We sell construction-toy pieces, moulded on our own lines, under our name and for other brands. The sets sell well, but nothing in them moves by itself, and shops keep asking. I'd like a snap-together walking robot kit: a character with a head, a hook on one hand and a peg for the other, for children of six and up. They build it by hand without tools, pull it apart and build it again. They shouldn't have to wire or grease anything. New pieces must fit the sets already in people's homes: 10 mm grid, 8.0 mm round holes.

It runs on two ordinary AA cells (3 V, up to 14.5 by 50.5 mm each), about half a watt when walking, with one switch for forward, stop and back. Slow is fine; falling over isn't. Switched off, it should hold its pose. It should carry a 10 g toy on either hand, and a child will lean on its head, so allow 50 N there. For the shelf, keep it under 270 mm tall and 200 mm wide, and under 350 g with cells. A held leg or a cell put in backwards mustn't make anything hot. It has to pass EN 71 and EN 62115.

Plan for 50,000 kits a year at a factory cost of about 9 euros, without cells and tooling. Pieces that other sets can use later are worth more to me than one-offs. We have what a toy firm usually has: a toolroom with milling, wire cutting and spark erosion, assembly benches, printing, injection and blow moulding. Outside we buy turned parts, die castings, pressings, springs, rubber, wood parts, cut film, circuit boards, motors and standard hardware.

# The design

**What the brief asks of the machine**

1. **Loads.** Weight sets the drive, a leaning child sets the strength. At the 350 g limit, a crank of 10 mm radius needs at most 0.35 × 9.81 × 10 = 34 mN·m before friction. If a child holds one leg and leans 50 N on the head, the crank sees 50 × 10 = 500 mN·m from outside.

**Walking without balance**

2. **Two rigid side frames, half a turn apart.** Each frame is leg, foot and arm in one, carried on two crank pins that keep it upright. A single pin would let it swing. Knees and hips with a motor per leg need sensors and control, which 9 euros won't buy. To stand on one foot, each sole would have to reach past the robot's middle, 30 mm further in, where the soles would meet. So the robot leans on both feet. The raised sole is 20 mm up and the edges it leans on are 120 mm apart: atan(20/120) = 9.5°, and I allow 11°.

3. **Width.** From the middle out come half the box (25), carrier (10), gear (10), coupler (10) and half the upright (5), so the legs stand at ±60. Soles 60 wide make 180 overall. One more 20 mm block outside each foot would make 220. The feet keep that width from toe to heel, since the robot leans on their edges and its weight hangs about 10 mm ahead of the legs.

4. **Upper and lower cranks geared together.** If the upper crank only followed through the frame, it could reverse where both cranks stand in line with their axes. A 20-tooth idler between two 40-tooth gears, module 1, keeps them in step. The axes lie 30 mm apart, on the grid. A second driven shaft from the box would have to pass through the cells.

**A slow drive in a small torso**

5. **Speed.** I estimate that above 27 rpm the robot would rock onto its back if its feet had no heels. They have, but how far that lifts the limit is untested, so I keep to 27. A cheap 130-size motor runs at 9,000 rpm free, so the ratio must pass 333:1. A single-start worm on 20 teeth, then 9:32 and 8:40, gives 20 × 3.56 × 5 = 356:1. At 8,200 rpm the cranks turn at 23 rpm. Spur gears alone, at 5:1 a stage, need four stages and wouldn't hold the pose. The worm's lead angle is atan(1.57/15.7) = 5.7°, which locks only with enough friction.

6. **Torque.** At 40% efficiency, 0.6 mN·m × 356 × 0.4 = 85 mN·m rated, against the 34 needed before friction. Stalled, it gives 270.

7. **No slip clutch.** It would add pieces and cost. Instead the last wheel's teeth flare to 1.3 mm at the root. With 500 N·mm at the tip radius of 12.36, the tooth takes 40 N: 40 × 1.35 / (5.5 × 1.3² / 6) = 35 MPa in PA6. The acetal pinion's teeth are 0.88 mm at the root. If one takes it all at its tip, it sees 40 × 1.2 / (5.5 × 0.88² / 6) = 68 MPa, about where acetal yields. The acetal cross axle that brings this torque in sees 500 × 2 / 33 = 30 MPa in shear. Which gives first is to be tested, but the pinion has no margin: before release that stage needs a wider face, or the drive a clutch.

8. **Box of 50 × 30 × 90.** Two cells side by side (29.4) and the motor across its flats (15.1) leave 5.5 for walls and play. With the motor in line below the cells, the robot would be about 35 mm taller, over 270. The 9.5 mm output shaft crosses 15 mm above the box's floor, under the cells. Higher up on the same mid-depth line, it would run into the battery bay.

9. **A fuse that tells walking from a stall.** Walking should draw 0.16 A (0.48 W), a stall 0.65 to 0.8 A. A resettable fuse holds 0.25 A and trips by 0.5 A. Neither it nor the capacitor is in the model yet. A reversed cell's flat end stops on ribs 1.35 mm from the end wall, and the contact's pip reaches only 0.7. The cells' plug has three ways and the motor's two, so the cells can't be plugged in past the fuse. All four leads stay on the back shell, away from the gears.

**Joints for small hands**

10. **Pegs and pins.** A peg slides at 7.9 mm and grips by three ribs at 8.08, which is 1% strain, what ABS bears for good. I estimate 40 to 85 N in or out. Joint pins, which turn, are 7.6 mm nylon tubes with split, lipped ends. Cross axles carry torque.

11. **The arm's angle** is held by one tight pin. A 10 g toy hangs 141 mm ahead: 0.1 × 141 = 14 N·mm, under 40 with the arm. Friction of 40 N at 4 mm radius gives 160.

**Making it**

12. **Moulding for nearly everything.** At 50,000 kits, with 8 peg cubes and 11 anchor pins in each, only moulding gives this fit at the price. Outside the box no piece is left- or right-handed, so one mould serves both sides and later sets.
   - Blocks, rods and shells: ABS, with walls of about 1 to 1.5 mm, hollowed by cores and pockets, and through holes drafted from both faces.
   - Legs: ABS, thigh, shin and foot in one, with 2 mm beside the holes. The mould opens sideways; one slide hollows the foot from below, another makes the socket on top.
   - Gears: acetal and PA6 alternate at every mesh, from the worm to the flanks.
   - Pins: acetal for anchor pins, shaft plugs and axles, PA6 for joint pins.
   - Ears: polycarbonate balls. Eyes: ABS buttons with stickers. Stickers and labels: die-cut PVC film.
   - Contacts: stamped, nickel-plated steel.
   - The front shell's gate lies in a well under a label. The large gears' gates lie 0.6 mm under the running face.

13. **Bought:** motor, slide switch, fuse, capacitor, keyed plugs and sockets, two conical springs, two 2 mm gear pins, three tapping screws, cells.

**Factory assembly**
- Press the gear pins into the inner plate. Add the output shaft and both compound gears, and press on the outer plate.
- Press the worm on the motor.
- Solder the two springs to their contacts and push all three contacts into the back shell. Screw in the switch board, plug in the cells' leads and solder them to the contacts.
- Lay in the motor and plug it in. Grease the gear unit and drop it into its forks.
- Snap on the front shell and drive two screws from the battery bay.

**The child's build**
- Fit cells, lid and labels.
- Build the head and fix it by its neck rod.
- Press on the carriers, then shafts, pins and gears with their crank holes in line.
- Build each arm, press it on its leg, and join the leg with a coupler and two long pins, one side up and the other down.

What the child builds comes apart in reverse: pegs pull, and lips are ramped both ways. For new cells, a pen tip presses the lid's latch through a 2.8 mm hole; the lid then slides up 5 mm and lifts off.

**Check against the brief**
- Height under 270: met, 238.5 with a foot at its lowest. Width under 200: met, 180.
- Mass under 350 g: estimated at 315 g, to be weighed.
- Fits 10 mm grid and 8.0 mm holes: met by all holes and pegs. But the leg, 12 mm deep, reaches 1 mm past its grid cell in front and behind, so in other builds no rod can lie right against it there. That stays open: a 10 mm leg needs a stronger plastic, unless you agree to 12. Two AA cells: met across, with a pitch of 14.7 for 14.5. Lengthwise, 53.2 - 50.5 - 0.6 (contacts) - 0.4 (pip) leaves 1.7, and the spring must close to less.
- No wiring or greasing: met, the factory does both.
- Built and taken apart by hand: forces to be tested. Carriers and neck rod sit on two pegs each, so up to 170 N; if children can't prise them off, those ribs must grip less. The lid's latch needs a pen tip, but only to change cells, for which toys' battery lids commonly need a screwdriver. Whether the lid stays shut when the robot is dropped is to be tested.
- Half a watt: 0.48 W estimated, to be tested. Forward, stop, back: met.
- Doesn't fall: to be tested. New cells may give 26 rpm, close to the 27 limit of feet without heels, on which the robot would tip back at about 9°. So each foot has a 20 mm heel across its whole width, moulded in one with the leg, since the robot leans on the feet's edges. The weight then lies about 40 mm ahead of the heels' rear edge and 125 up, and the robot tips back at atan(40/125) = 18°; how far that lifts the 27 rpm limit is to be tested.
- Holds its pose: to be tested. The worm locks only above a friction of 0.1 × cos 20° = 0.094, which greased acetal on PA6 may not reach; then it needs a smaller lead angle.
- 10 g on either hand: to be tested. By my estimate the arm's friction holds it, but the hands don't grip: the left one's peg, 7.2 mm across, is loose in an 8.0 hole and needs a gripping end.
- 50 N on the head: to be tested, and the weakest point. By the sums below the legs bear it, notches aside, but the crank pins have little to spare and the last pinion nothing. Leaning, one foot's outer edge takes about 30 N.
  - A leg of rods and cubes would open at its pegs, which let go at 40 to 85 N. At the ankle and knee the shin would tip on its edge and pull with 30 × 25 / 5 = 150 N, and a child leaning forward would pull on the instep's peg with 25 × 40 / 10 = 100 N. So thigh, shin and the whole foot, from toe to heel, are one moulding, the same for both legs. It costs a large mould, and other sets can use it less than the pieces it replaces.
  - Beside a hole, the leg sees 30 × 30 / 62 = 15 MPa. If the child leans forward as well, the load on the toe's outer corner, 50 mm ahead of the leg's axis, adds 30 × 50 / 166 = 9 MPa. The 24 in all is below ABS's yield. That takes a leg 12 mm deep; at a rod's 10 it would see 27 + 19 = 46, past where ABS yields. At the hole's edge the notch may up to double the 24; that peak must be worked out, and the walls thickened if it's too high.
  - The two ribs that run from the leg to the toe inside the foot, 17 mm deep and 1 thick, see 30 × 44 / 96 = 14 MPa.
  - The crank pins see 30 × 50 / 60 = 25 N along their axes; their lips should snap at 30 to 40 N. The lower gear, pulled as hard, holds on its cross axle by grip alone, an estimated 30 to 55 N. That axle, too, is held in the output shaft only by its grip.
  - If a leg is forced against the locked worm, the last pinion's teeth come close to yielding.
  - If a crank pin or a gear does let go, the side frame comes off. It presses back on, but that won't do under a leaning child, so the test decides whether the lips and axles must grip harder.
- Nothing hot, EN 71, EN 62115: to be tested. On tired cells a held leg may draw too little to trip the fuse; if the motor then gets hot, the fuse must trip lower.
- 9 euros: not costed; cavities, cycle times and quotes for 50,000 kits a year must be worked out before tooling. One motor, no clutch, no handed moulds outside the box and final assembly by the child serve it.

design.py (build123d, millimetres) builds the pieces and their assembly, and ends with product, the parts list, where each made piece names the folder of its shop programs. Its other words: bodies: what moves as one, the first standing still; joins: how the copies of a body hold; joints: a tree, each at 0 in the pose drawn; after: joints that move first; holds_by: the pair that keeps a setting, or hand, or load; stops: copies that meet at the end of a range; loops: pins that close a linkage; couples: gears, screws, belts and cables; cables: drawn only; order: each copy with the way it comes from, and how far; show: about six seconds of the product at work; comes_out: pulls right out; limbs: a latch, tab or flap that bends as part of its piece; yearly: how many are made in a year; spec: the ratings, loads, sizes and flows of such a product; drives: what moves each axis; tools: tool points with their payload. Part 1 of 3:

FILE: design.py
"""Hook-handed walking robot of a snap-together construction kit.

The torso is a motor box: two AA cells, a reversing switch, a 130 motor and a 356:1 worm and spur train. Its cross
shaft turns the lower 40-tooth gear of each flank, and a 20-tooth idler keeps the upper one in step. Each pair of
gears carries a side frame (leg, foot and arm) on two crank pins; the two sides are half a turn apart.
"""
from functools import cache
from math import acos, atan2, cos, degrees, dist, pi, radians, sin, sqrt, tan

from build123d import *


# The block system
PITCH = 10
HALF = PITCH / 2
HOLE = 8
MOUTH, MOUTH_DEPTH = 8.7, 0.8  # counterbore of a rod's hole, for collars and lips
SOCKET_MOUTH, SOCKET_MOUTH_DEPTH = 8.6, 0.5
SOCKET_DEPTH = 5.3
SOCKET_TUBE = 10.4
GRIP = 0.08  # interference of a push fit, the 1% of strain that ABS bears for good
PEG, PEG_LENGTH, PEG_BORE = 7.9, 5, 5.4
PEG_RIBS, PEG_RIB = 3, 2  # a peg grips by these alone, and goes in and out by hand
LEAD = 0.3  # lead-in chamfer
DRAFT, SHUT_OFF = 0.5, 4  # degrees; the second where the two halves of a mould shut on each other
SLOPE = tan(radians(DRAFT))
FIT_SLOPE, MOUTH_SLOPE = tan(radians(0.75)), tan(radians(4))  # draft of holes and pegs, and of counterbores
PLAY = 0.2  # running clearance
BLEND, RIB_BLEND = 0.7, 0.3  # half a wall in the inside corners of cubes, blocks and shells, a quarter at ribs and pockets
GATE_SINK = 0.6  # a gate on a face that seats or runs lies this deep, so that its vestige stays under that face

# Cubes and shaped blocks
CUBE = 20
CUBE_WALL = 1.3
CUBE_EDGE = 0.25
CUBE_POCKET = 6.8  # width of the four pockets that core the side sockets from below
CUBE_BORE = 4.6
CUBE_PEG_LENGTH = 4.8  # its tip carries the gate, and stops 0.5 short of a socket's floor
SINK = 1.5  # a rod on a cube's peg stops this far inside the rim
STOP_RIB, STOP_RIB_SPAN = 1.2, 12
BLOCK, BLOCK_WALL = 19.9, 1.4  # a shaped block is a little under size, so that it fits beside a cube
TRIANGLE_LAND = 0.6
CONVEX_RADIUS = 30
CONCAVE_SIZE, CONCAVE_RADIUS = 15.3, 22
CONCAVE_LAND = 0.8  # in place of two sharp edges

# Rods

ROD_WALL = 1
ROD_WEB = 1.2  # floor between the pockets of the two faces
ROD_POCKET_WIDTH, ROD_POCKET_APEX = 3.2, 1.4
ROD_BLEND = 0.2  # in the corners of the pockets, and on the edges of rounded rods and bolt rods
END_SOCKET_DEPTH = 7.5

L_ROD_HOLES, L_ROD_CORNER = 4, 3
BOLT_BAR, BOLT_BLOCK = 4.4, 8.8
STUD_HEAD, STUD_NECK, STUD_RIB = 1.5, 7, 1.4

# One-piece leg
LEG_DEPTH, LEG_HOLES = 12, 13  # front to back, it has 2 mm beside each hole, where a rod has 1
FOOT_WIDTH, FOOT_TOE, FOOT_HEEL = 60, 50, 30  # toe and heel count from the leg's axis
FOOT_INSTEP, FOOT_TIP, FOOT_CORNER = 25, 8, 2  # where its top starts to slope, and how high it ends at the toe

# Pins and axles
PIN, PIN_BORE = 7.6, 5.6
PIN_LIP, PIN_LIP_LENGTH, PIN_LIP_CREST = 8.5, 0.65, 0.25
PIN_NOSE = 7.9  # across the lips at the pin's end, where their lead-in starts
PIN_COLLAR, PIN_COLLAR_WIDTH = 8.4, 0.9
PIN_FLAT = MOUTH / 2 - GATE_SINK  # on one side of the collar, for the gate
PIN_SLOT, PIN_SLOT_LENGTH = 1.8, 7  # a lip closes by 0.3 at 3.4% of strain
CRANK_PIN_SET = 0.3  # a crank pin's collar lies on the gear's face, so that its inner end clears the carrier
ANCHOR_LENGTH, ANCHOR_FLANGE, ANCHOR_FLANGE_WIDTH = 9.6, 8.4, 0.9
ANCHOR_BORE, ANCHOR_STAR, ANCHOR_RIB, ANCHOR_RIBS = 5.2, 3, 0.8, 8
ANCHOR_PAD = 3  # its gripping ribs are wider than a peg's, as acetal slides more easily
AXLE_SPAN, AXLE_WEB = 7.2, 2
AXLE_SOCKET_GRIP, AXLE_HOLE_GRIP = 0.1, 0.07  # across an axle's tips, at a socket's floor and at a through hole's waist
AXLE_LENGTH, AXLE_STUB, AXLE_COLLAR = 30, 9.8, 1
AXLE_RING, AXLE_RING_AT = 7, 3.5
DRIVE_SOCKET_DEPTH, SHAFT_COLLAR_WIDTH = 6.5, 0.7  # the depth counts from the side of the box
PLUG_FLANGE, PLUG_FLANGE_WIDTH, PLUG_STUB = 10, 1, 8

# Face and hook
BUTTON, BUTTON_RIM, BUTTON_HEIGHT, BUTTON_NECK = 11.8, 1.5, 3.2, 9
BALL, BALL_RISE = 11, 4
STICKER = 0.15
EYE_STICKER = 10.5
SPOOL_LENGTH, SPOOL_BARREL, SPOOL_FLANGE, SPOOL_FLANGE_WIDTH = 22, 9.6, 15.2, 1.6
SPOOL_SEAT = 5.7  # length of axle inside the spool
HOOK_STEM, HOOK_STEM_LENGTH = 4.2, 7
HOOK_COLLAR, HOOK_COLLAR_WIDTH = 7.2, 1
HOOK_CENTRE, HOOK_INSIDE, HOOK_OUTSIDE, HOOK_WIDTH = 14.8, 9, 11, 4.6
HOOK_RIB = 3  # diameter of the bead round its back
HOOK_RIB_RADIUS = 11.8
HOOK_ROOT, HOOK_SWEEP = 168, 267  # degrees round its centre
HOOK_ROLL = 18

# Flank gears: spur teeth that run out into bevel teeth on the outer side
MODULE, LARGE_TEETH, SMALL_TEETH = 1, 40, 20
PRESSURE_ANGLE = 20
BACKLASH = 0.2  # in modules
GEAR_WIDTH = PITCH - 2 * PLAY
GEAR_RIM_FROM, GEAR_ROOT_TO, GEAR_TIP_TO = 2.2, 5.3, 7  # heights above the hub's inner face
GEAR_BEVEL_TIP, GEAR_BEVEL_ROOT = 2.7, 4.3  # inside the pitch circle, on the outer face
GEAR_RIM_INNER, GEAR_RIM_OUTER = 3.4, 5.8  # the rim's bore on each side, inside the pitch circle
GEAR_WEB_FROM, GEAR_WEB_TO = 5.2, 6.6
GEAR_BOSS = 10.2
CRANK_BOSS_FROM = MOUTH_DEPTH + CRANK_PIN_SET  # the crank bosses reach to the lips of their pins
GEAR_RIB, GEAR_RIBS = 1, 8
GATE_LUG, GATE_LUG_AT, GATE_LUG_ANGLE = 1.4, 8, 45  # a rib from the hub, between two crank bosses
SMALL_POCKET_INNER, SMALL_POCKET_OUTER, SMALL_HUB_WALL = 14, 9.8, 1.1
CRANK = PITCH
CRANK_HOLES = [(CRANK, 0), (0, CRANK), (-CRANK, 0), (0, -CRANK)]

# Motor box. Its pieces share one frame: x across, y toward the back, z up from the box's lower end.
BOX_WIDTH, BOX_DEPTH, BOX_HEIGHT = 50, 30, 90
BOX_CORNER, BOX_EDGE = 2.5, 1
BOX_WALL, BOX_SKIN = 1.4, 1.5  # side walls; front and back
FRONT, BACK = -BOX_DEPTH / 2, BOX_DEPTH / 2
FLOOR, CEILING = FRONT + BOX_SKIN, BACK - BOX_SKIN
SEAM = 10.5
RIB = 1.2
GAP = 0.1  # between mouldings that don't move
FRONT_SOCKETS = [(x, HALF + 2 * PITCH * k) for x in (-2 * PITCH, 2 * PITCH) for k in range(5)]
CENTRE_SOCKETS = [(0, 25), (0, 65)]
SOCKET_STEP, SOCKET_STEP_DEPTH, SOCKET_VENT = 4.6, 1.2, 2.4
SOCKET_BOSS = 10.2
SIDE_PEGS = (35, 55)
CHEST_WIDTH, CHEST_CORNER, CHEST_HOLE = 27.5, 4, 9.4
UPPER_CHEST, LOWER_CHEST = (36, 85), (2.5, 33)
LABEL_FIELDS, LABEL_DEPTH = [(-14.5, 14.5, 66, 85, 2), (-15, 0, 50, 59, 0)], 0.3  # x, x, z, z, corner; sunk under the upper sticker
GATE_WELL = 4  # in the middle of the front, under the upper sticker
CATCH_WIDTH, CATCH_THICK, CATCH_BARB = 5, 1.1, 0.5  # snap hooks between the shells
CATCH_FACE, CATCH_RAMP, CATCH_TIP = 8.3, 1.3, 6.4
SIDE_CATCHES = {1: (28, 72), -1: (28, 62)}  # on the motor's side the upper one stands above the can
CATCHES = [((way * BOX_WIDTH / 2, 0, z), (way, 0, 0)) for way, heights in SIDE_CATCHES.items() for z in heights]
CATCHES += [((0, 0, 0), (0, 0, -1)), ((15, 0, BOX_HEIGHT), (0, 0, 1))]
SCREW_PILOT, SCREW_CLEAR, SCREW_BOSS = 1.7, 2.4, 4.8  # 2.2 tapping screws
SCREW, SCREW_LENGTH, SCREW_HEAD, SCREW_HEAD_HEIGHT = 2.2, 6.5, 4.2, 1.8

# Battery bay for two IEC LR6 (AA) cells, and its lid
CELL, CELL_LENGTH, CELL_NUB, CELL_NUB_HEIGHT = 14.3, 50.3, 5.1, 1.2
CELL_PITCH = 14.7
BAY_X, BAY_FLOOR = -7.65, -1.5
BAY_FROM, BAY_TO = 34.1, 87.3
BAY_WALL = 1.1
BAY_UNDER, BAY_END = BAY_FLOOR - RIB, BAY_FROM - RIB - PLAY / 2  # outer faces of its floor and its lower wall
CELL_X = (BAY_X - CELL_PITCH / 2, BAY_X + CELL_PITCH / 2)
CELL_Y = BAY_FLOOR + CELL / 2
BAY_SCREWS, BAY_RIB_HEIGHT = (48, 78), 3
LID_THICK = 1.4
LID_UNDER, LID_EDGE = BACK - LID_THICK, BAY_X + CELL_PITCH + BAY_WALL
LID_LIP, LID_LEDGE = 26, 12.2
LID_TRAVEL, LID_SLIDE = 5, 44  # to where it can be lifted off, and as far as it slides if it isn't
NIB_WIDTH, NIB_THICK, NIB_Y, NIB_PITCH = 4, 1.1, 12.4, 16
LATCH_WIDTH, LATCH_THICK, LATCH_SLIT, LATCH_ARM = 4.4, 1, 1, 10
LATCH_BUTTON, LATCH_BUTTON_Z, LATCH_BUTTON_HEIGHT, LATCH_TIP = 2.4, 31.4, 0.7, 31
LATCH_ROOT, LATCH_BEND = BAY_FROM - PLAY / 2 + LATCH_ARM, 4.5
TONGUE_WIDTH, TONGUE_THICK, TONGUE_TIP, TONGUE_HEEL = 3.6, 1.1, 30.4, 32.7  # they hold the lid's lower end against the cells
TONGUE_X = (BAY_X - 12.7, BAY_X + 12.7)
CONTACT, CONTACT_WIDTH, CONTACT_HEIGHT = 0.3, 7, 12
CONTACT_GROOVE, CONTACT_LAP, CONTACT_RIB_HEIGHT = 0.45, 0.9, 10  # the laps keep a reversed cell off the pip
CONTACT_BARB, CONTACT_BARB_AT = 0.3, 3
TAG_WIDTH, TAG_LENGTH, TAG_HOLE, TAG_EYE = 2.6, 4.5, 1.2, 3.2
PIP, PIP_HEIGHT = 1.6, 0.4
SPRING_BASE, SPRING_TOP, SPRING_WIRE, SPRING_FREE = 5.4, 3.2, 0.4, 4  # 1.6 N/mm: 2 to 3.7 N on cells of 49.5 to 50.5
SPRING_FITTED = BAY_TO - BAY_FROM - 2 * CONTACT - PIP_HEIGHT - CELL_LENGTH

# Motor, size 130. It stands shaft down between the bay and the side wall, which keep its flats from turning
MOTOR_D, MOTOR_FLATS, MOTOR_BODY, MOTOR_CAP, MOTOR_TABS = 20.1, 15.1, 25, 5, 3
MOTOR_SHAFT, MOTOR_SHAFT_L, MOTOR_BOSS, MOTOR_BOSS_H = 2, 9.5, 6.1, 1.6
MOTOR_TAIL, MOTOR_TAIL_H = 10, 2
MOTOR_TAB_Y, MOTOR_TAB_WIDTH = 6.6, 2
MOTOR_X, MOTOR_Y, MOTOR_FACE = 15.8, 2, 41.5
MOTOR_END = MOTOR_FACE + MOTOR_BODY
CRADLE, CRADLE_TIP, FLARE = 1.4, -1, 0.5  # the ribs that take the motor's two bosses, and the lead-in of cradles and forks

# Gear train: a single-start worm on 20 teeth, then 9:32 and 8:40. Without heels the robot would rock onto its back above 27 turns a minute
FINE, COARSE = 0.5, 0.6  # modules; the coarse one is the last stage's
WORM, WORM_LENGTH, WORM_COLLAR, WORM_LEAD = 5, 7.5, 0.8, pi * FINE  # WORM is the pitch diameter
WORM_BACKLASH = 0.1  # beyond the wheel's own, as the thread slants between straight teeth
WORM_GRIP = 0.02  # 1% of strain on the motor's knurled shaft
FIRST_TEETH, FIRST_LEAVES, SECOND_TEETH, SECOND_LEAVES, OUTPUT_TEETH = 20, 9, 32, 8, 40
SHIFT, PINION_ADDENDUM = 0.4, 0.75
FINE_FACE, OUTPUT_FACE, OUTPUT_WEB, OUTPUT_RIM = 3, 5.5, 2, 18.6
OUTPUT_FOOT = 1.3  # the last wheel's teeth flare to this at the root, as a hand that forces a leg works against the locked worm
SECOND_SHANK, SECOND_PINION_FACE, SECOND_BACK = 6.3, 7, 12  # SECOND_BACK is the x of its wheel's flat face
GEAR_PIN, GEAR_PIN_LENGTH, LONG_GEAR_PIN_LENGTH, GEAR_BORE = 2, 16, 32, 2.1
SECOND_BORE, SECOND_LAND = 2.25, 7.8  # its bore is drafted between two straight lands
FINE_GRIP, PIN_SEAT, PIN_STOP = 0.03, 3, 1.4  # the pins are pressed into both plates, down to the step of a smaller hole
PLATE, INNER_PLATE_FACE, OUTER_PLATE_FACE, PLATE_BOSS = 1.8, -12.2, 19.2, 4
PLATE_FROM, INNER_PLATE_TO, OUTER_PLATE_TO = 1.8, 32.6, 39.8
PIN_POST, PIN_POST_BORE = 4.8, 2.6  # it reaches past the bay to the first gear
FORK_HEIGHT, FORK_LENGTH, FORK_FROM = 3, 4, 3
OUTPUT_JOURNAL, OUTPUT_COLLAR, OUTPUT_COLLAR_WIDTH = 9.5, 11, 1.6
OUTPUT_CORE_SPAN, OUTPUT_CORE_WEB = 6.4, 1.7  # the cross that hollows the shaft between its sockets
OUTPUT_END = BOX_WIDTH / 2 - 2 * PLAY  # short of the carriers, wherever the shaft floats
OUTPUT_AT, FIRST_AT = (0, 15), (MOTOR_Y - (WORM + FINE * FIRST_TEETH) / 2, 35)  # (y, z)
MESH_SET = 0.05  # the spur gears stand this much closer, which the play of journals and pins gives back under load
OUTPUT_CENTRES = COARSE * (OUTPUT_TEETH + SECOND_LEAVES) / 2 - MESH_SET
SECOND_CENTRES = FINE * (SECOND_TEETH + FIRST_LEAVES) / 2 - MESH_SET


def bearing(a, b):
    return atan2(b[1] - a[1], b[0] - a[0])


def apex(a, from_a, b, from_b):
    """The point at those distances from a and b, left of the line from a to b."""
    across = dist(a, b)
    y, z = polar(from_a, bearing(a, b) + acos((from_a**2 + across**2 - from_b**2) / (2 * from_a * across)))
    return a[0] + y, a[1] + z


def polar(radius, angle):
    return radius * cos(angle), radius * sin(angle)


SECOND_AT = apex(FIRST_AT, SECOND_CENTRES, OUTPUT_AT, OUTPUT_CENTRES)
INNER_PLATE_X, INNER_PLATE_HEAD = INNER_PLATE_FACE - PLATE, FIRST_AT[1] + PIN_POST / 2 + FLARE
FIRST_BACK, FIRST_END = MOTOR_X + FINE_FACE / 2, SECOND_BACK - FINE_FACE - LEAD
SECOND_LENGTH = SECOND_BACK - INNER_PLATE_FACE - PLAY
GEAR_PIN_X, LONG_GEAR_PIN_X = OUTER_PLATE_FACE + PLATE - RIB - GEAR_PIN_LENGTH, INNER_PLATE_FACE - PIN_SEAT
PIN_ENDS = [(FIRST_AT, FIRST_BACK, GEAR_PIN_X + GEAR_PIN_LENGTH), (SECOND_AT, SECOND_BACK, LONG_GEAR_PIN_X + LONG_GEAR_PIN_LENGTH)]
OUTPUT_X = INNER_PLATE_FACE + PLAY + LEAD
OUTPUT_COLLAR_X = OUTER_PLATE_FACE - PLAY - OUTPUT_COLLAR_WIDTH
WORM_END = MOTOR_FACE - MOTOR_SHAFT_L
FORKS = [(OUTER_PLATE_FACE, z, GAP) for z in (FORK_FROM, OUTER_PLATE_TO - FORK_LENGTH + FLARE)]  # x, z, play
FORKS += [(INNER_PLATE_X, z, PLAY) for z in (FORK_FROM, INNER_PLATE_TO - FORK_LENGTH - FORK_FROM)]

# Reversing switch and its board. The board's x is the box's and its y runs down the box from the switch
SWITCH_L, SWITCH_W, SWITCH_H = 11, 6.6, 6
SWITCH_LEVER, SWITCH_LEVER_HEIGHT, SWITCH_TRAVEL = 3, 4.2, 2
SWITCH_PINS, SWITCH_PIN_HOLE = [(x, y) for y in (1.75, -1.75) for x in (-2.5, 0, 2.5)], 0.9
SWITCH_X, SWITCH_Z = 15.2, 82.4
BOARD, BOARD_WIDTH, BOARD_FROM, BOARD_TO, BOARD_SCREW = 1.6, 13, -4.2, 11.7, 8.8
BOARD_TOP = CEILING - PLAY - SWITCH_H
BOARD_POST, BOARD_POST_WEB = 3.6, 1.3  # a cross-shaped post of the front shell stands behind each end of the switch
BOARD_POST_X, BOARD_POST_Y = 5, -2.8

# Keyed sockets and plugs of the JST ZH series, with ways at 1.5 mm, and their leads
HEADER_W, HEADER_H, HEADER_WALL = 3.5, 4.5, 0.5
HEADER_PITCH, HEADER_PIN, HEADER_PIN_LENGTH, HEADER_HOLE, HEADER_OFFSET = 1.5, 0.5, 2.7, 0.73, 0.45  # the pins lie off the middle
HEADER_KEY, HEADER_GRIP, LEAD_PLUG_HEAD = 1, 0.02, 1.2
SUPPLY_WAYS, MOTOR_WAYS = 3, 2  # the cells' plug has an empty middle way, and is too long for the motor's socket
HEADER_X, HEADER_END = 4.1, 11.3  # the sockets stand on each side of the screw, with their far ends in line
WIRE = 0.9
WIRE_POST, WIRE_POST_HEIGHT, WIRE_POSTS_AT = 1.8, 4.5, (3, 83)  # the cells' leads lie between two posts under the bay

# The build
ANKLE = CUBE - SINK  # lower end of the uprights, on the foot that is down
KNEE = ANKLE + 5 * PITCH
SHOULDER = KNEE + 9 * PITCH
UPPER_AXIS = SHOULDER - PITCH - HALF + CRANK
IDLER_AXIS = UPPER_AXIS - MODULE * (LARGE_TEETH + SMALL_TEETH) / 2
LOWER_AXIS = IDLER_AXIS - MODULE * (LARGE_TEETH + SMALL_TEETH) / 2
CRANK_AXES = (LOWER_AXIS, UPPER_AXIS)
BOX_BASE = LOWER_AXIS - OUTPUT_AT[1]
NECK = BOX_BASE + BOX_HEIGHT
CHIN, EYES, CROWN = [NECK + PITCH + CUBE * (row + 0.5) for row in range(3)]
CARRIER_FACE = BOX_WIDTH / 2 + PITCH
LEG_X = CARRIER_FACE + 2 * PITCH + HALF
LEFT, RIGHT = 1, -1
SIDES = (LEFT, RIGHT)
LIFT = {LEFT: 0, RIGHT: 2 * CRANK}

ARM_PIVOT = {LEFT: KNEE + 3 * PITCH + HALF, RIGHT: KNEE + 5 * PITCH + HALF}
ARM_DROOP = {LEFT: -1, RIGHT: 10.5}
ARM_AXIS = HALF + CUBE / 2  # middle of the arm's cubes above its pivot
ELBOW = L_ROD_HOLES * PITCH
WRIST = ELBOW + 2 * CUBE + HALF
SPOOL_AT = WRIST + HALF + AXLE_LENGTH - AXLE_STUB - SPOOL_SEAT

LOW = (Align.CENTER, Align.CENTER, Align.MIN)
HIGH = (Align.CENTER, Align.CENTER, Align.MAX)


def facing(origin, direction):
    """A work plane at origin whose normal is direction."""
    return Plane(origin, z_dir=direction)


def turned(points):
    """A solid of revolution about Z from (radius, z) corners."""
    with BuildPart() as solid:
        with BuildSketch(Plane.XZ):
            Polygon(*points, align=None)
        revolve(axis=Axis.Z)
    return solid.part


def drafted(sketch, height, draft=DRAFT):
    """A sketch on XY, drawn up by height with the mould's draft."""
    with BuildPart() as solid:
        extrude(sketch.faces(), height, dir=(0, 0, 1), taper=draft)
    return solid.part


def blended(room, out, radius=BLEND):
    """A core's room, open toward out, with every edge rounded but those of its mouth: the walls round it meet without a notch."""
    with BuildPart() as core:
        add(room)
        mouth = core.faces().group_by(Axis((0, 0, 0), out))[-1].edges()
        fillet(core.edges() - mouth, radius)
    return core.part


def tapered(diameter, depth):
    """Radius of a hole, or of the peg that fits it, at a depth from the face; both taper by the draft."""
    return diameter / 2 - FIT_SLOPE * (depth - MOUTH_DEPTH)


def peg_blank(diameter, start, length):
    """A plain peg along +Z from start to its led-in tip."""
    return turned([(0, start), (tapered(diameter, start), start), (tapered(diameter, length - LEAD), length - LEAD),
                   (tapered(diameter, length) - LEAD, length), (0, length)])


def solid_peg(start=0.0, length=PEG_LENGTH, rib_width=PEG_RIB):
    """A peg that slides in its hole, with the ribs that grip."""
    with BuildPart() as shank:
        with PolarLocations(0, PEG_RIBS):
            Box(HOLE, rib_width, 2 * CUBE, align=(Align.MIN, Align.CENTER, Align.CENTER))
        add(peg_blank(HOLE + GRIP, start, length), mode=Mode.INTERSECT)
        add(peg_blank(PEG, start, length))
    return shank.part


def peg():
    """The system's hollow peg along +Z."""
    with BuildPart() as tube:
        add(solid_peg())
        Cone(PEG_BORE / 2, PEG_BORE / 2 + SLOPE * PEG_LENGTH, PEG_LENGTH, align=LOW, mode=Mode.SUBTRACT)
    return tube.part


def socket_side(depth, mouth, mouth_depth):
    return [(0, 0), (mouth / 2, 0), (mouth / 2 - MOUTH_SLOPE * mouth_depth, -mouth_depth), (tapered(HOLE, mouth_depth), -mouth_depth),
            (tapered(HOLE, depth), -depth)]


def socket(depth=SOCKET_DEPTH, mouth=SOCKET_MOUTH, mouth_depth=SOCKET_MOUTH_DEPTH):
    """The room of a blind socket under a face whose normal is +Z."""
    return turned(socket_side(depth, mouth, mouth_depth) + [(0, -depth)])


def rod_hole(length=PITCH, mouth_depth=MOUTH_DEPTH, mouth=MOUTH):
    """The room of a through hole along Z, with a counterbore at each end."""
    upper = [(r, z + length / 2) for r, z in socket_side(length / 2, mouth, mouth_depth)]
    return turned(upper + [(r, -z) for r, z in reversed(upper[:-1])])


def cross(span, web):
    with BuildSketch() as section:
        Rectangle(span, web)
        Rectangle(web, span)
    return section.sketch


def axle_socket(depth, grip=AXLE_SOCKET_GRIP):
    """The room of a hole under a face whose normal is +Z. It narrows until it grips a cross axle by its round tips; the webs slide."""
    wider = 2 * SLOPE * depth
    return drafted(cross(AXLE_SPAN - grip + wider, AXLE_WEB + PLAY / 2 + wider), depth).mirror(Plane.XY)


def axle_hole(length):
    """The room of a through hole for a cross axle, along Z about its middle."""
    with BuildPart() as hole:
        with Locations((0, 0, length / 2)):
            add(axle_socket(length / 2, AXLE_HOLE_GRIP))
        mirror(about=Plane.XY)
    return hole.part


def axle_bar(start, end):
    """A length of cross axle along Z, its ends led in."""
    r = AXLE_SPAN / 2
    with BuildPart() as bar:
        extrude(Plane.XY.offset(start) * cross(AXLE_SPAN + 1, AXLE_WEB), end - start, dir=(0, 0, 1))
        add(turned([(0, start), (r - LEAD, start), (r, start + LEAD), (r, end - LEAD), (r - LEAD, end), (0, end)]), mode=Mode.INTERSECT)
    return bar.part


# ---------------------------------------------------------------- cubes and blocks
CUBE_SIDES = [(1, 0, 0), (0, 1, 0), (-1, 0, 0), (0, -1, 0)]


def cube_room():
    """What the core takes out through the open face: four corner wells and the room over the socket tubes."""
    half, tube = CUBE / 2, SOCKET_TUBE / 2
    with BuildPart() as room:
        with BuildSketch(facing((0, 0, half), (0, 0, -1))):
            Rectangle(CUBE - 2 * CUBE_WALL, CUBE - 2 * CUBE_WALL)
        extrude(amount=CUBE - CUBE_WALL, taper=DRAFT)
        for plane in (Plane.XZ, Plane.YZ):
            with BuildSketch(plane):
                with BuildLine():
                    Polyline((-tube, 0), (-tube - SLOPE * half, -half), (tube + SLOPE * half, -half), (tube, 0))
                    ThreePointArc((tube, 0), (0, tube), (-tube, 0))
                make_face()
            extrude(amount=half, both=True, mode=Mode.SUBTRACT)
    return room.part


def cube_pocket():
    """One of the pockets round the closed face's socket; it reaches up to the tube of the side socket on +X."""
    half, tube = CUBE / 2, SOCKET_TUBE / 2
    with BuildPart() as pocket:
        with BuildSketch(Plane.XY.offset(-half)):
            Rectangle(half - CUBE_WALL, CUBE_POCKET, align=(Align.MIN, Align.CENTER))
        extrude(amount=half, taper=DRAFT)
        Cone(tube + LEAD, tube + LEAD + SLOPE * CUBE, CUBE, mode=Mode.SUBTRACT)
        Cylinder(tube, CUBE, rotation=(0, 90, 0), mode=Mode.SUBTRACT)
        fillet(pocket.faces().sort_by(Axis.Z)[-1].edges(), RIB_BLEND)
    return pocket.part


def cube_body(column):
    """A cube about its centre, open toward +Z, with five sockets and that column standing on their tubes."""
    half = CUBE / 2
    with BuildPart() as cube:
        Box(CUBE, CUBE, CUBE)
        fillet(cube.edges(), CUBE_EDGE)
        add(blended(cube_room() - column, (0, 0, 1)), mode=Mode.SUBTRACT)
        with PolarLocations(0, 4):
            add(cube_pocket(), mode=Mode.SUBTRACT)
        with Locations(*[facing(Vector(way) * half, way) for way in CUBE_SIDES + [(0, 0, -1)]]):
            add(socket(), mode=Mode.SUBTRACT)
    return cube.part


def make_peg_cube():
    half = CUBE / 2
    with BuildPart() as cube:
        add(cube_body(Pos(0, 0, half) * peg_blank(PEG, -half, CUBE_PEG_LENGTH)))
        with Locations((0, 0, half)):
            add(solid_peg(-half, CUBE_PEG_LENGTH))
        with Locations((0, 0, half / 2)):  # ribs that stop a rod on the peg
            add(drafted(cross(STOP_RIB_SPAN, STOP_RIB), half / 2 - SINK))
        with Locations((0, 0, -half)):
            Cone(CUBE_BORE / 2 - SLOPE * CUBE, CUBE_BORE / 2 + SLOPE * CUBE, CUBE + PEG_LENGTH, align=LOW, mode=Mode.SUBTRACT)
        for way in CUBE_SIDES:
            add(facing(Vector(way) * half, way) * socket(), mode=Mode.SUBTRACT)
    return cube.part


def make_six_hole_cube():
    half, tube = CUBE / 2, SOCKET_TUBE / 2
    with BuildPart() as column:
        Cone(tube + LEAD + SLOPE * half, tube + LEAD, half, align=LOW)
    with BuildPart() as cube:
        add(cube_body(column.part))
        with Locations(facing((0, 0, half), (0, 0, 1))):
            add(socket(), mode=Mode.SUBTRACT)
        Cone(CUBE_BORE / 2 - SLOPE * CUBE, CUBE_BORE / 2 + SLOPE * CUBE, CUBE, mode=Mode.SUBTRACT)
    return cube.part


def shaped_block(outside, inside):
    """A hollow block on XY with its peg down and its upright wall on -X; outside and inside are its sections on XZ."""
    with BuildSketch() as plan:
        Rectangle(BLOCK, BLOCK)
    with BuildSketch() as opening:
        Rectangle(BLOCK - 2 * BLOCK_WALL, BLOCK - 2 * BLOCK_WALL)
    with BuildPart() as hollow:
        extrude(Plane.XZ * inside, CUBE, both=True)
        add(drafted(opening.sketch, CUBE), mode=Mode.INTERSECT)
        Cone(tapered(HOLE + GRIP, 0), tapered(HOLE + GRIP, -2 * CUBE), CUBE, align=LOW, mode=Mode.SUBTRACT)
    with BuildPart() as room:
        add(blended(hollow.part, (0, 0, -1)))
        with Locations(Plane.XY.offset(CUBE).reverse()):  # ribs that stop a rod on the peg
            add(drafted(cross(STOP_RIB_SPAN, STOP_RIB + SLOPE * CUBE), CUBE), mode=Mode.SUBTRACT)
    with BuildPart() as bore:
        with Locations((0, 0, -PEG_LENGTH)):
            Cone(PEG_BORE / 2, PEG_BORE / 2 - SLOPE * CUBE, CUBE, align=LOW)
        extrude(Plane.XZ * inside, CUBE, both=True, mode=Mode.INTERSECT)
    with BuildPart() as block:
        extrude(Plane.XZ * outside, CUBE, both=True)
        add(drafted(plan.sketch, CUBE + 1), mode=Mode.INTERSECT)
        add(facing((0, 0, 0), (0, 0, -1)) * solid_peg())
        add([room.part, bore.part], mode=Mode.SUBTRACT)
    return block.part


def make_triangle_block():
    half, land, inner = CUBE / 2, TRIANGLE_LAND, BLOCK_WALL * sqrt(2)
    with BuildSketch() as outside:
        Polygon((-half - 1, 0), (half - land, 0), (half - land, land), (land - half, CUBE - land), (-half - 1, CUBE - land), align=None)
    with BuildSketch() as inside:
        Polygon((-half, -half), (half - inner - 1, -half), (half - inner - 1, 1), (-half, CUBE - inner), align=None)
    return shaped_block(outside.sketch, inside.sketch)


def make_convex_block():
    behind = sqrt(CONVEX_RADIUS**2 - CUBE**2 / 2) / sqrt(2)  # the arc's centre, behind the middle of its chord
    sections = []
    for wall in (0, BLOCK_WALL):
        with BuildSketch() as section:
            with Locations((-behind, CUBE / 2 - behind)):
                Circle(CONVEX_RADIUS - wall)
            Rectangle(CUBE + 2, 3 * CUBE, mode=Mode.INTERSECT)
        sections.append(section.sketch)
    return shaped_block(*sections)


def make_concave_block():
    half, land = CUBE / 2, CONCAVE_LAND
    toe, top = (CONCAVE_SIZE - half, land), (land - half, CONCAVE_SIZE)
    ahead = sqrt(CONCAVE_RADIUS**2 - dist(toe, top) ** 2 / 4) / sqrt(2)
    sections = []
    for wall in (0, BLOCK_WALL):
        with BuildSketch() as section:
            with Locations((toe[0], CONCAVE_SIZE)):
                Rectangle(CUBE, 2 * CUBE, align=Align.MAX)
            with Locations(((toe[0] + top[0]) / 2 + ahead, (toe[1] + top[1]) / 2 + ahead)):
                Circle(CONCAVE_RADIUS + wall, mode=Mode.SUBTRACT)
        sections.append(section.sketch)
    return shaped_block(*sections)


# ---------------------------------------------------------------- rods
def stations(count):
    return [(k - (count - 1) / 2) * PITCH for k in range(count)]


def bar(outline, thickness=PITCH, softened=False):
    """An outline on XY made into a bar, drafted both ways from its middle plane."""
    with BuildPart() as solid:
        add(drafted(outline, thickness / 2))
        if softened:
            fillet(solid.edges().group_by(Axis.Z)[-1], ROD_BLEND)
        mirror(about=Plane.XY)
    return solid.part


def rod_pockets(thickness=PITCH):
    """The four three-cornered pockets between two holes that lie along X."""
    base = HALF - ROD_WALL
    with BuildPart() as pockets:
        with BuildSketch(facing((0, 0, thickness / 2), (0, 0, -1))) as plan:
            Polygon((-ROD_POCKET_WIDTH / 2, base), (0, ROD_POCKET_APEX), (ROD_POCKET_WIDTH / 2, base), align=None)
            fillet(plan.vertices(), ROD_BLEND)
        extrude(amount=(thickness - ROD_WEB) / 2, taper=DRAFT)
        mirror(about=Plane.XZ)
        mirror(about=Plane.XY)
    return pockets.part


def straight_rod(cells, holes, pockets, rounded=False, thickness=PITCH):
    """A rod along X with its holes along Z."""
    with BuildSketch() as outline:
        if rounded:
            SlotOverall(cells * PITCH, PITCH)
        else:
            Rectangle(cells * PITCH, PITCH)
    with BuildPart() as rod:
        add(bar(outline.sketch, thickness, softened=rounded))
        with Locations(*[(x, 0) for x in stations(holes)]):
            add(rod_hole(thickness, MOUTH_DEPTH * thickness / PITCH), mode=Mode.SUBTRACT)
        with Locations(*[(x, 0) for x in stations(pockets)]):
            add(rod_pockets(thickness), mode=Mode.SUBTRACT)
    return rod.part


def make_nine_hole_rod():
    return straight_rod(9, 9, 8)


def make_five_hole_rod():
    return straight_rod(5, 5, 4)


def make_three_hole_rod():
    return straight_rod(3, 3, 2)


def make_seven_hole_wide_rod():
    return straight_rod(7, 7, 6, rounded=True)


def make_three_hole_wide_rod():
    return straight_rod(3, 3, 2, rounded=True)


def make_leg():
    """Thigh, shin and foot in one. It stands on x = 0, with its toe toward +Y and its holes along Z."""
    holes = [ANKLE + HALF + k * PITCH for k in range(LEG_HOLES)]
    with BuildSketch() as side:  # it runs on under the sole, which is then cut flat
        Polygon((-PITCH, -FOOT_HEEL), (ANKLE, -FOOT_HEEL), (ANKLE, FOOT_INSTEP), (FOOT_TIP, FOOT_TOE), (-PITCH, FOOT_TOE), align=None)
    with BuildSketch() as outside:
        add(side.sketch)
        fillet(outside.vertices(), FOOT_CORNER)
    with BuildSketch() as opening:
        with Locations(((FOOT_TOE - FOOT_HEEL) / 2, 0)):
            Rectangle(FOOT_TOE + FOOT_HEEL - 2 * BLOCK_WALL, FOOT_WIDTH - 2 * BLOCK_WALL)
    with BuildSketch() as ribs:
        with GridLocations(PITCH, 0, 2, 1):
            Rectangle(RIB, 3 * FOOT_WIDTH)
    with BuildSketch() as upright:
        with Locations((ANKLE - 1, 0)):
            Rectangle(SHOULDER - ANKLE + 1, LEG_DEPTH, align=(Align.MIN, Align.CENTER))
    with BuildPart() as hollow:
        extrude(Pos(-BLOCK_WALL, 0, 0) * side.sketch, FOOT_WIDTH, both=True)
        add(Pos(-1, 0, 0) * (Plane.YZ * drafted(opening.sketch, CUBE)), mode=Mode.INTERSECT)
    with BuildPart() as room:
        add(blended(hollow.part, (-1, 0, 0)))
        for turn in (0, 90):  # ribs both ways, that carry the upright's walls on into the foot
            add(facing((ANKLE, 0, 0), (-1, 0, 0)) * (Rot(0, 0, turn) * drafted(ribs.sketch, ANKLE + PITCH)), mode=Mode.SUBTRACT)
    with BuildPart() as whole:
        add(bar(outside.sketch, FOOT_WIDTH, softened=True))
        split(bisect_by=Plane.YZ)
        add(room.part, mode=Mode.SUBTRACT)
        add(bar(upright.sketch))
        with Locations(*[(x, 0) for x in holes]):
            add(rod_hole(), mode=Mode.SUBTRACT)
        with Locations(*[(x + HALF, 0) for x in holes]):
            add(rod_pockets(), mode=Mode.SUBTRACT)
        with Locations(facing((SHOULDER, 0, 0), (1, 0, 0))):
            add(socket(END_SOCKET_DEPTH), mode=Mode.SUBTRACT)
    return whole.part


def make_l_rod():
    """Its pivot hole lies along X at the origin; the long leg runs to -Y and the short one to -X."""
    reach = L_ROD_HOLES * PITCH
    with BuildSketch() as outline:
        with BuildLine():
            Polyline((-PITCH, HALF - reach), (-HALF, HALF - reach), (-HALF, HALF + 1), (HALF, HALF + 1), (HALF, -HALF - reach),
                     (-PITCH, -HALF - reach))
            ThreePointArc((-PITCH, -HALF - reach), (-PITCH - HALF, -reach), (-PITCH, HALF - reach))
        make_face()
        fillet(outline.vertices().group_by(Axis.X)[-1].sort_by(Axis.Y)[0], L_ROD_CORNER)
    with BuildPart() as rod:
        add(bar(outline.sketch))
        with BuildSketch(Plane.YZ):
            Rectangle(PITCH, 2 * PITCH, align=(Align.MIN, Align.CENTER))
            Circle(HALF, mode=Mode.SUBTRACT)
        extrude(amount=PITCH, both=True, mode=Mode.SUBTRACT)
        with Locations((-PITCH, -reach), *[(0, -k * PITCH) for k in range(1, L_ROD_HOLES + 1)]):
            add(rod_hole(), mode=Mode.SUBTRACT)
        with Locations(Plane.YZ):
            add(rod_hole(PITCH, SOCKET_MOUTH_DEPTH, SOCKET_MOUTH), mode=Mode.SUBTRACT)
        with Locations((-HALF, -reach), *[Location((0, -HALF - k * PITCH, 0), 90) for k in range(1, L_ROD_HOLES)]):
            add(rod_pockets(), mode=Mode.SUBTRACT)
    return rod.part


def make_bolt_rod():
    """Three cells along X: a round hole, an axle hole and a round hole along Z, and four studs along Y."""
    with BuildSketch() as outline:
        with GridLocations(3 * PITCH - BOLT_BLOCK, 0, 2, 1):
            Rectangle(BOLT_BLOCK, PITCH)
        with GridLocations(2 * PITCH, 0, 2, 1):
            Rectangle(PITCH, BOLT_BLOCK - 2 * ROD_WALL)
        Rectangle(2 * PITCH, BOLT_BAR)
        Rectangle(BOLT_BAR, PITCH)
        fillet(outline.vertices().group_by(Axis.X)[0] + outline.vertices().group_by(Axis.X)[-1], LEAD)
    root, neck_length, under = HALF - LEAD, PEG_LENGTH - STUD_HEAD / 2, PEG_LENGTH - STUD_HEAD
    with BuildSketch() as neck:
        with Locations((0, root)):
            Rectangle(STUD_RIB, neck_length, align=(Align.CENTER, Align.MIN))
    with BuildSketch() as cap:
        with Locations((0, HALF + under)):
            Rectangle(PITCH, STUD_HEAD, align=(Align.CENTER, Align.MIN))
    with BuildPart() as stud:
        with Locations(facing((0, HALF, 0), (0, 1, 0))):
            add(solid_peg(under - PLAY, PEG_LENGTH + GAP))
        add(bar(cap.sketch), mode=Mode.INTERSECT)
        add(bar(neck.sketch, STUD_NECK))
        with Locations((0, root + LEAD / 2, 0)):
            Box(STUD_NECK, neck_length, STUD_RIB, align=(Align.CENTER, Align.MIN, Align.CENTER))
    with BuildPart() as rod:
        add(bar(outline.sketch, softened=True))
        Box(2 * PITCH, PITCH - ROD_WALL, ROD_WEB)
        with Locations(*[Location((x, 0, 0), turn) for x in (PITCH, -PITCH) for turn in (0, 180)]):
            add(stud.part)
        with GridLocations(2 * PITCH, 0, 2, 1):
            add(rod_hole(), mode=Mode.SUBTRACT)
        add(axle_hole(PITCH), mode=Mode.SUBTRACT)
    return rod.part


# ---------------------------------------------------------------- pins and axles
def pin_end(cells):
    """How far a turning pin reaches from the middle of its collar."""
    return cells * PITCH - PLAY


def pin_lips(cells):
    """Two crescent lips at that end of a pin along +Z. They fade toward the slot, and are ramped both ways so that the kit comes apart."""
    end, throw, r = pin_end(cells), (PIN_LIP - PIN) / 2, PIN / 2
    seat, lead = end - PIN_LIP_LENGTH, (PIN_LIP - PIN_NOSE) / 2
    with BuildPart() as lips:
        with GridLocations(2 * throw, 0, 2, 1):
            add(turned([(0, seat), (r - throw - GAP / 2, seat), (r, seat + PIN_LIP_CREST), (r - lead, end), (0, end)]))
        with Locations((0, 0, end)):
            Cylinder(PIN_BORE / 2 + GAP, PITCH, mode=Mode.SUBTRACT)
    return lips.part


def pin_slot(end, way):
    """The slot, through along Y, that lets the lip at z = way * end spring."""
    with BuildPart() as slot:
        with BuildSketch(Plane.XZ):
            with Locations((0, way * end)):
                SlotOverall(2 * PIN_SLOT_LENGTH, PIN_SLOT, rotation=90)
        extrude(amount=PITCH, both=True)
    return slot.part


def snap_pin(cells):
    """A tube along Z with its collar at the origin: one cell long below it, cells above."""
    collar = [(PIN_COLLAR / 2, PIN_COLLAR_WIDTH / 2), (PIN / 2, PIN_COLLAR_WIDTH / 2)]
    upper, lower = [collar + [(PIN / 2, pin_end(n)), (PIN_BORE / 2, pin_end(n))] for n in (cells, 1)]
    waist = (PIN_BORE / 2 - SLOPE * (cells + 1) * HALF, (cells - 1) * HALF)
    with BuildPart() as pin:
        add(turned([(r, -z) for r, z in reversed(lower)] + upper + [waist]))
        add([pin_lips(cells), pin_lips(1).mirror(Plane.XY)])
        add([pin_slot(cells * PITCH, 1), pin_slot(PITCH, -1)], mode=Mode.SUBTRACT)
        with Locations((0, PIN_FLAT, 0)):
            Box(PIN_COLLAR, PIN_COLLAR, PIN_COLLAR_WIDTH + LEAD, align=(Align.CENTER, Align.MIN, Align.CENTER), mode=Mode.SUBTRACT)
    return pin.part


def make_joint_pin():
    return snap_pin(1)


def make_long_joint_pin():
    return snap_pin(2)


def make_anchor_pin():
    end, flange = ANCHOR_LENGTH / 2, ANCHOR_FLANGE_WIDTH / 2
    with BuildPart() as star:
        with BuildSketch(facing((0, 0, end), (0, 0, -1))):
            Circle(ANCHOR_BORE / 2)
        extrude(amount=end - ROD_WEB / 2, taper=DRAFT)
        with BuildPart(mode=Mode.PRIVATE) as rib:
            with BuildSketch(Plane.XZ):
                Polygon((ANCHOR_STAR / 2, 0), (ANCHOR_BORE / 2 + LEAD, 0), (ANCHOR_BORE / 2 + LEAD, end),
                        (ANCHOR_BORE / 2 - LEAD, end - LEAD), align=None)
            extrude(amount=ANCHOR_RIB / 2, both=True)
        with PolarLocations(0, ANCHOR_RIBS):
            add(rib.part, mode=Mode.SUBTRACT)
    with BuildPart() as pin:
        Cylinder(ANCHOR_FLANGE / 2, flange, align=LOW)
        add(solid_peg(flange, end, ANCHOR_PAD))
        add(star.part, mode=Mode.SUBTRACT)
        mirror(about=Plane.XY)
    return pin.part


def make_axle():
    """Along Z; its collar stands on z = 0 and the short end lies below."""
    with BuildPart() as axle:
        add(axle_bar(-AXLE_STUB, AXLE_LENGTH - AXLE_STUB))
        Cylinder(HOLE / 2, AXLE_COLLAR, align=LOW)
        with Locations((0, 0, AXLE_RING_AT)):
            Cylinder(AXLE_RING / 2, AXLE_COLLAR, align=LOW)
    return axle.part


def make_motor_shaft():
    """Along Z; z = 0 is the carrier's outer face. The long end goes through the carrier into the box."""
    with BuildPart() as shaft:
        add(axle_bar(-PITCH - DRIVE_SOCKET_DEPTH, AXLE_STUB))
        with Locations((0, 0, PLAY)):
            Cylinder(PIN_COLLAR / 2, SHAFT_COLLAR_WIDTH, align=HIGH)
            Cylinder(PIN / 2, 3 * AXLE_COLLAR, align=HIGH)  # journal
    return shaft.part


def make_shaft_plug():
    """A snap pin below z = 0, the carrier's outer face; a flange and a stub of cross axle above."""
    top = PLAY + PLUG_FLANGE_WIDTH
    flange = [(0, top), (PLUG_FLANGE / 2, top), (PLUG_FLANGE / 2, PLAY), (PIN / 2, PLAY)]
    shank = [(PIN / 2, -pin_end(1)), (PIN_BORE / 2, -pin_end(1)), (PIN_BORE / 2 - SLOPE * PITCH, -LEAD), (0, -LEAD)]
    with BuildPart() as plug:
        add(turned(flange + shank))
        add(pin_lips(1).mirror(Plane.XY))
        add(axle_bar(2 * PLAY, top + PLUG_STUB))
        add(pin_slot(PITCH, -1), mode=Mode.SUBTRACT)
    return plug.part


# ---------------------------------------------------------------- face and hook
def make_button_pin():
    under = BUTTON_HEIGHT - BUTTON_RIM
    with BuildPart() as button:
        add(turned([(0, under), (PEG_BORE / 2 - SLOPE * under, under), (PEG_BORE / 2, 0), (BUTTON / 2 - SLOPE * under, 0),
                    (BUTTON / 2, under), (BUTTON / 2, BUTTON_HEIGHT), (0, BUTTON_HEIGHT)]))
        fillet(button.edges().group_by(Axis.Z)[-1], 0.4)
        with GridLocations(0, BUTTON_NECK + BUTTON, 1, 2):  # notches under the rim, to lever it off by
            Box(BUTTON, BUTTON, under, align=LOW, mode=Mode.SUBTRACT)
        add(facing((0, 0, 0), (0, 0, -1)) * peg())
    return button.part


def make_ball_pin():
    with BuildPart() as ball:
        with Locations((0, 0, BALL_RISE)):
            Sphere(BALL / 2)
        split(bisect_by=Plane.XY)
        Cylinder(BUTTON_NECK / 2, BALL_RISE, align=LOW)
        Cone(PEG_BORE / 2, PEG_BORE / 2 - SLOPE * BALL, BALL_RISE + PEG_BORE / 2, align=LOW, mode=Mode.SUBTRACT)
        add(facing((0, 0, 0), (0, 0, -1)) * peg())
    return ball.part


def make_eye_sticker():
    with BuildPart() as sticker:
        Cylinder(EYE_STICKER / 2, STICKER, align=LOW)
    return sticker.part


def make_spool():
    """Along Z from z = 0; the axle enters below and the hook's stem above, in a seat that narrows until it grips the stem's end."""
    flange, barrel, wide = SPOOL_FLANGE / 2, SPOOL_BARREL / 2, SPOOL_FLANGE_WIDTH
    with BuildPart() as spool:
        add(turned([(0, 0), (flange, 0), (flange, wide), (barrel, wide), (barrel, SPOOL_LENGTH - wide),
                    (flange, SPOOL_LENGTH - wide), (flange, SPOOL_LENGTH), (0, SPOOL_LENGTH)]))
        fillet(spool.edges().filter_by(GeomType.CIRCLE), LEAD)
        add(facing((0, 0, 0), (0, 0, -1)) * axle_socket(SPOOL_SEAT), mode=Mode.SUBTRACT)
        add(drafted(cross(AXLE_SPAN - 2 * LEAD, AXLE_WEB - PLAY), SPOOL_LENGTH / 2), mode=Mode.SUBTRACT)
        with Locations(facing((0, 0, SPOOL_LENGTH), (0, 0, -1))):
            add(drafted(cross(AXLE_SPAN + PLAY, AXLE_WEB + PLAY / 2), SPOOL_LENGTH / 2), mode=Mode.SUBTRACT)
            Cone(tapered(HOOK_STEM + GRIP, 0), tapered(HOOK_STEM - GRIP, HOOK_STEM_LENGTH + PLAY), HOOK_STEM_LENGTH + PLAY, align=LOW,
                 mode=Mode.SUBTRACT)
    return spool.part

def make_hook():
    """It lies on XY and reaches along +X from the face of its collar; it opens toward +Y."""
    eye = Axis((HOOK_CENTRE, 0, 0), (0, 0, 1))
    root = Plane((HOOK_CENTRE, 0, 0), x_dir=polar(1, radians(HOOK_ROOT)), z_dir=polar(1, radians(HOOK_ROOT - 90)))
    neck, stem, tip = HOOK_CENTRE - HOOK_INSIDE - LEAD, tapered(HOOK_STEM, 0), tapered(HOOK_STEM, HOOK_STEM_LENGTH)
    with BuildPart() as hook:
        with BuildSketch(root):
            with Locations(((HOOK_INSIDE + HOOK_OUTSIDE) / 2, 0)):
                Rectangle(HOOK_OUTSIDE - HOOK_INSIDE, HOOK_WIDTH)
            with Locations((HOOK_RIB_RADIUS - HOOK_RIB / 2, 0)):
                SlotOverall(2 * HOOK_RIB, HOOK_RIB)
            with Locations((HOOK_INSIDE, 0)):
                Rectangle(HOOK_INSIDE, HOOK_WIDTH, align=(Align.MAX, Align.CENTER), mode=Mode.SUBTRACT)
        revolve(axis=eye, revolution_arc=HOOK_SWEEP)
        with Locations(Plane.YZ):
            add(turned([(0, -HOOK_STEM_LENGTH), (tip - LEAD, -HOOK_STEM_LENGTH), (tip, LEAD - HOOK_STEM_LENGTH), (stem, 0), (HOOK_COLLAR / 2, 0),
                        (HOOK_COLLAR / 2, HOOK_COLLAR_WIDTH), (stem + 0.1, HOOK_COLLAR_WIDTH), (stem + 0.1, neck), (0, neck)]))
    return hook.part


# ---------------------------------------------------------------- gears
def flank(module, teeth, shift, addendum):
    """Radius and half angle of an involute tooth at its root, where the involute starts, a third of the way up from there, and at its tip."""
    pitch = module * teeth / 2
    base = pitch * cos(radians(PRESSURE_ANGLE))
    root, tip = pitch - module * (1.25 - shift), pitch + module * (addendum + shift)
    start = max(base, root)

    def involute(radius):
        angle = acos(min(base / radius, 1))
        return tan(angle) - angle

    half = (pi / 2 + 2 * shift * tan(radians(PRESSURE_ANGLE)) - BACKLASH / 2) / teeth + involute(pitch)
    return [(root, half - involute(start))] + [(r, half - involute(r)) for r in (start, (2 * start + tip) / 3, tip)]


def gear_outline(module, teeth, shift=0.0, phase=0.0, foot=None, addendum=1.0):
    """Teeth round the origin, one of them phase pitches from +X. foot: (radius, half angle) to which the flanks run on inward."""
    low, start, middle, tip = flank(module, teeth, shift, addendum)
    low = foot or low
    step, edges = 2 * pi / teeth, []
    for k in range(teeth):
        at = (k + phase) * step
        for side in (-1, 1):
            a, b, c, d = [polar(r, at + side * angle) for r, angle in (low, start, middle, tip)]
            edges += [Edge.make_three_point_arc(b, c, d)] + ([Edge.make_line(a, b)] if dist(a, b) > 1e-3 else [])
        edges.append(Edge.make_line(polar(tip[0], at - tip[1]), polar(tip[0], at + tip[1])))
        edges.append(Edge.make_line(polar(low[0], at + low[1]), polar(low[0], at + step - low[1])))
    with BuildSketch() as outline:
        make_face(edges)
    return outline.sketch


def flank_gear(teeth, phase):
    """The solid blank of a flank gear with its teeth; the bevelled side is up."""
    pitch = MODULE * teeth / 2
    root, foot, over = pitch - 1.25 * MODULE, pitch - GEAR_BEVEL_ROOT, pitch + 2 * MODULE
    rise = (GEAR_WIDTH - GEAR_TIP_TO) / (MODULE + GEAR_BEVEL_TIP)
    with BuildPart() as gear:
        extrude(Plane.XY.offset(GEAR_RIM_FROM) * gear_outline(MODULE, teeth, 0, phase, (foot - LEAD, 0.4 / foot)), GEAR_WIDTH - GEAR_RIM_FROM,
                dir=(0, 0, 1))
        add(turned([(pitch - GEAR_BEVEL_TIP, GEAR_WIDTH), (over, GEAR_TIP_TO - rise * MODULE), (over, GEAR_WIDTH)]), mode=Mode.SUBTRACT)
        add(turned([(0, GEAR_RIM_FROM), (root + 0.05, GEAR_RIM_FROM), (root + 0.05, GEAR_ROOT_TO), (foot, GEAR_WIDTH), (0, GEAR_WIDTH)]))
    return gear.part


@cache
def large_gear():
    pitch, boss = MODULE * LARGE_TEETH / 2, GEAR_BOSS / 2
    with BuildSketch() as spokes:
        with Locations((0, 0), *CRANK_HOLES):
            Circle(boss)
    with BuildPart() as inner:
        with BuildSketch():
            Circle(pitch - GEAR_RIM_INNER)
            add(spokes.sketch, mode=Mode.SUBTRACT)
            with PolarLocations(CRANK + boss - LEAD, GEAR_RIBS, 180 / GEAR_RIBS):
                Rectangle(boss + 1, GEAR_RIB, mode=Mode.SUBTRACT)
        extrude(amount=GEAR_WEB_FROM, dir=(0, 0, 1))
    deep = GEAR_WIDTH - GEAR_WEB_TO
    with BuildPart() as outer:
        with Locations((0, 0, GEAR_WEB_TO)):
            Cone(pitch - GEAR_RIM_OUTER - 2 * SLOPE * deep, pitch - GEAR_RIM_OUTER, deep, align=LOW)
            with Locations((0, 0), *CRANK_HOLES):
                Cone(boss + 2 * SLOPE * deep, boss, deep, align=LOW, mode=Mode.SUBTRACT)
    with BuildPart() as gear:
        add(flank_gear(LARGE_TEETH, 0.5))
        add([blended(inner.part, (0, 0, -1), RIB_BLEND), outer.part], mode=Mode.SUBTRACT)
        Cone(boss - PLAY / 2, boss - PLAY / 4, GEAR_RIM_FROM, align=LOW)
        with BuildSketch(Plane.XY.offset(GEAR_WEB_FROM)):  # lug for the gate
            SlotCenterPoint(polar(GATE_LUG_AT / 2, radians(GATE_LUG_ANGLE)), polar(GATE_LUG_AT, radians(GATE_LUG_ANGLE)), GATE_LUG)
        extrude(amount=GEAR_WEB_FROM - GATE_SINK, dir=(0, 0, -1), taper=DRAFT)
        with Locations(*[(x, y, CRANK_BOSS_FROM) for x, y in CRANK_HOLES]):
            Cone(boss - PLAY / 2, boss - PLAY / 4, GEAR_RIM_FROM - CRANK_BOSS_FROM, align=LOW)
        with Locations(*CRANK_HOLES):
            mouth, waist = tapered(HOLE, MOUTH_DEPTH), tapered(HOLE, GEAR_WIDTH / 2)
            add(turned([(0, 0), (mouth, 0), (waist, GEAR_WIDTH / 2), (mouth, GEAR_WIDTH), (0, GEAR_WIDTH)]), mode=Mode.SUBTRACT)
    return gear.part


def make_round_hole_gear():
    with BuildPart() as gear:
        add(large_gear())
        with Locations((0, 0, GEAR_WIDTH / 2)):
            add(rod_hole(GEAR_WIDTH, MOUTH_DEPTH - PLAY), mode=Mode.SUBTRACT)
    return gear.part


def make_axle_hole_gear():
    with BuildPart() as gear:
        add(large_gear())
        with Locations((0, 0, GEAR_WIDTH / 2)):
            add(axle_hole(GEAR_WIDTH), mode=Mode.SUBTRACT)
    return gear.part


def make_small_gear():
    hub = cross(AXLE_SPAN + 2 * SMALL_HUB_WALL, AXLE_WEB + 2 * SMALL_HUB_WALL)
    with BuildPart() as gear:
        add(flank_gear(SMALL_TEETH, 0))
        Cylinder(SMALL_POCKET_INNER / 2, GEAR_WEB_FROM, align=LOW, mode=Mode.SUBTRACT)
        with Locations((0, 0, GEAR_WEB_TO)):
            Cylinder(SMALL_POCKET_OUTER / 2, GEAR_WIDTH, align=LOW, mode=Mode.SUBTRACT)
        extrude(Plane.XY.offset(GEAR_WEB_TO) * hub, GEAR_WIDTH - GEAR_WEB_TO)
        with Locations(facing((0, 0, GEAR_WEB_FROM), (0, 0, -1))):
            add(drafted(hub, GEAR_WEB_FROM - PLUG_FLANGE_WIDTH))
        with Locations((0, 0, GEAR_WIDTH / 2)):
            add(axle_hole(GEAR_WIDTH), mode=Mode.SUBTRACT)
    return gear.part


# ---------------------------------------------------------------- motor box: shells and lid
def along_y(sketch, root, tip, draft=DRAFT):
    """A sketch of (x, z) drawn along Y from root to tip, narrowing by the draft."""
    solid = Plane.XZ * drafted(sketch, abs(tip - root), draft)
    return Pos(0, root, 0) * (solid.mirror(Plane.XZ) if tip > root else solid)


def rib(x0, x1, z0, z1, root, tip, corner=0, draft=DRAFT):
    with BuildSketch() as plan:
        with Locations(((x0 + x1) / 2, (z0 + z1) / 2)):
            Rectangle(abs(x1 - x0), abs(z1 - z0))
        if corner:
            fillet(plan.vertices(), corner)
    return along_y(plan.sketch, root, tip, draft)


def post(x, z, diameter, root, tip):
    with BuildPart() as solid:
        with Locations(facing((x, root, z), (0, tip - root, 0))):
            Cone(diameter / 2, diameter / 2 - SLOPE * abs(tip - root), abs(tip - root), align=LOW)
    return solid.part


def slab(x0, x1, y0, y1, z0, z1):
    return Solid.make_box(x1 - x0, y1 - y0, z1 - z0, Plane((x0, y0, z0)))


def catch_plane(at, outward):
    """A work plane on the box's outside at a catch: its y is the box's and its z points out."""
    return Plane(at, x_dir=Vector(0, 1, 0).cross(Vector(outward)), z_dir=outward)


def shell_room(depth_to):
    x = BOX_WIDTH / 2 - BOX_WALL
    return rib(-x, x, BOX_WALL, BOX_HEIGHT - BOX_WALL, SEAM, depth_to, BOX_CORNER - BOX_WALL)


def motor_section(grow=0.0):
    with BuildSketch() as section:
        Circle(MOTOR_D / 2 + grow)
        Rectangle(2 * MOTOR_D, MOTOR_FLATS + 2 * grow, mode=Mode.INTERSECT)
    return section.sketch


def cradle(z0, z1, boss):
    """A rib of the back shell between two heights, with a flared seat for one of the motor's bosses."""
    radius = (boss + GAP) / 2
    with BuildPart() as seat:
        add(rib(LID_EDGE - LEAD, BOX_WIDTH / 2 - BOX_WALL - RIB, z0, z1, CEILING, CRADLE_TIP))
        with BuildSketch(Plane.XY.offset(z0)):
            with Locations((MOTOR_X, MOTOR_Y)):
                Circle(radius)
                Polygon((radius, 0), (-radius, 0), (-radius - FLARE, CRADLE_TIP - MOTOR_Y), (radius + FLARE, CRADLE_TIP - MOTOR_Y), align=None)
        extrude(amount=z1 - z0, dir=(0, 0, 1), mode=Mode.SUBTRACT)
    return seat.part


def fork(x, z, play):
    """Two flared ribs of the back shell, from height z up, for the gear plate that starts at x."""
    x0, x1, tip = x - play, x + PLATE + play, CEILING - FORK_HEIGHT
    with BuildPart() as prongs:
        add(rib(x0 - RIB, x1 + RIB, z, z + FORK_LENGTH, CEILING, tip))
        with BuildSketch(Plane.XY.offset(z)):
            Polygon((x0, CEILING), (x0, tip + 2 * FLARE), (x0 - FLARE, tip), (x1 + FLARE, tip), (x1, tip + 2 * FLARE), (x1, CEILING), align=None)
        extrude(amount=FORK_LENGTH, mode=Mode.SUBTRACT)
    return prongs.part
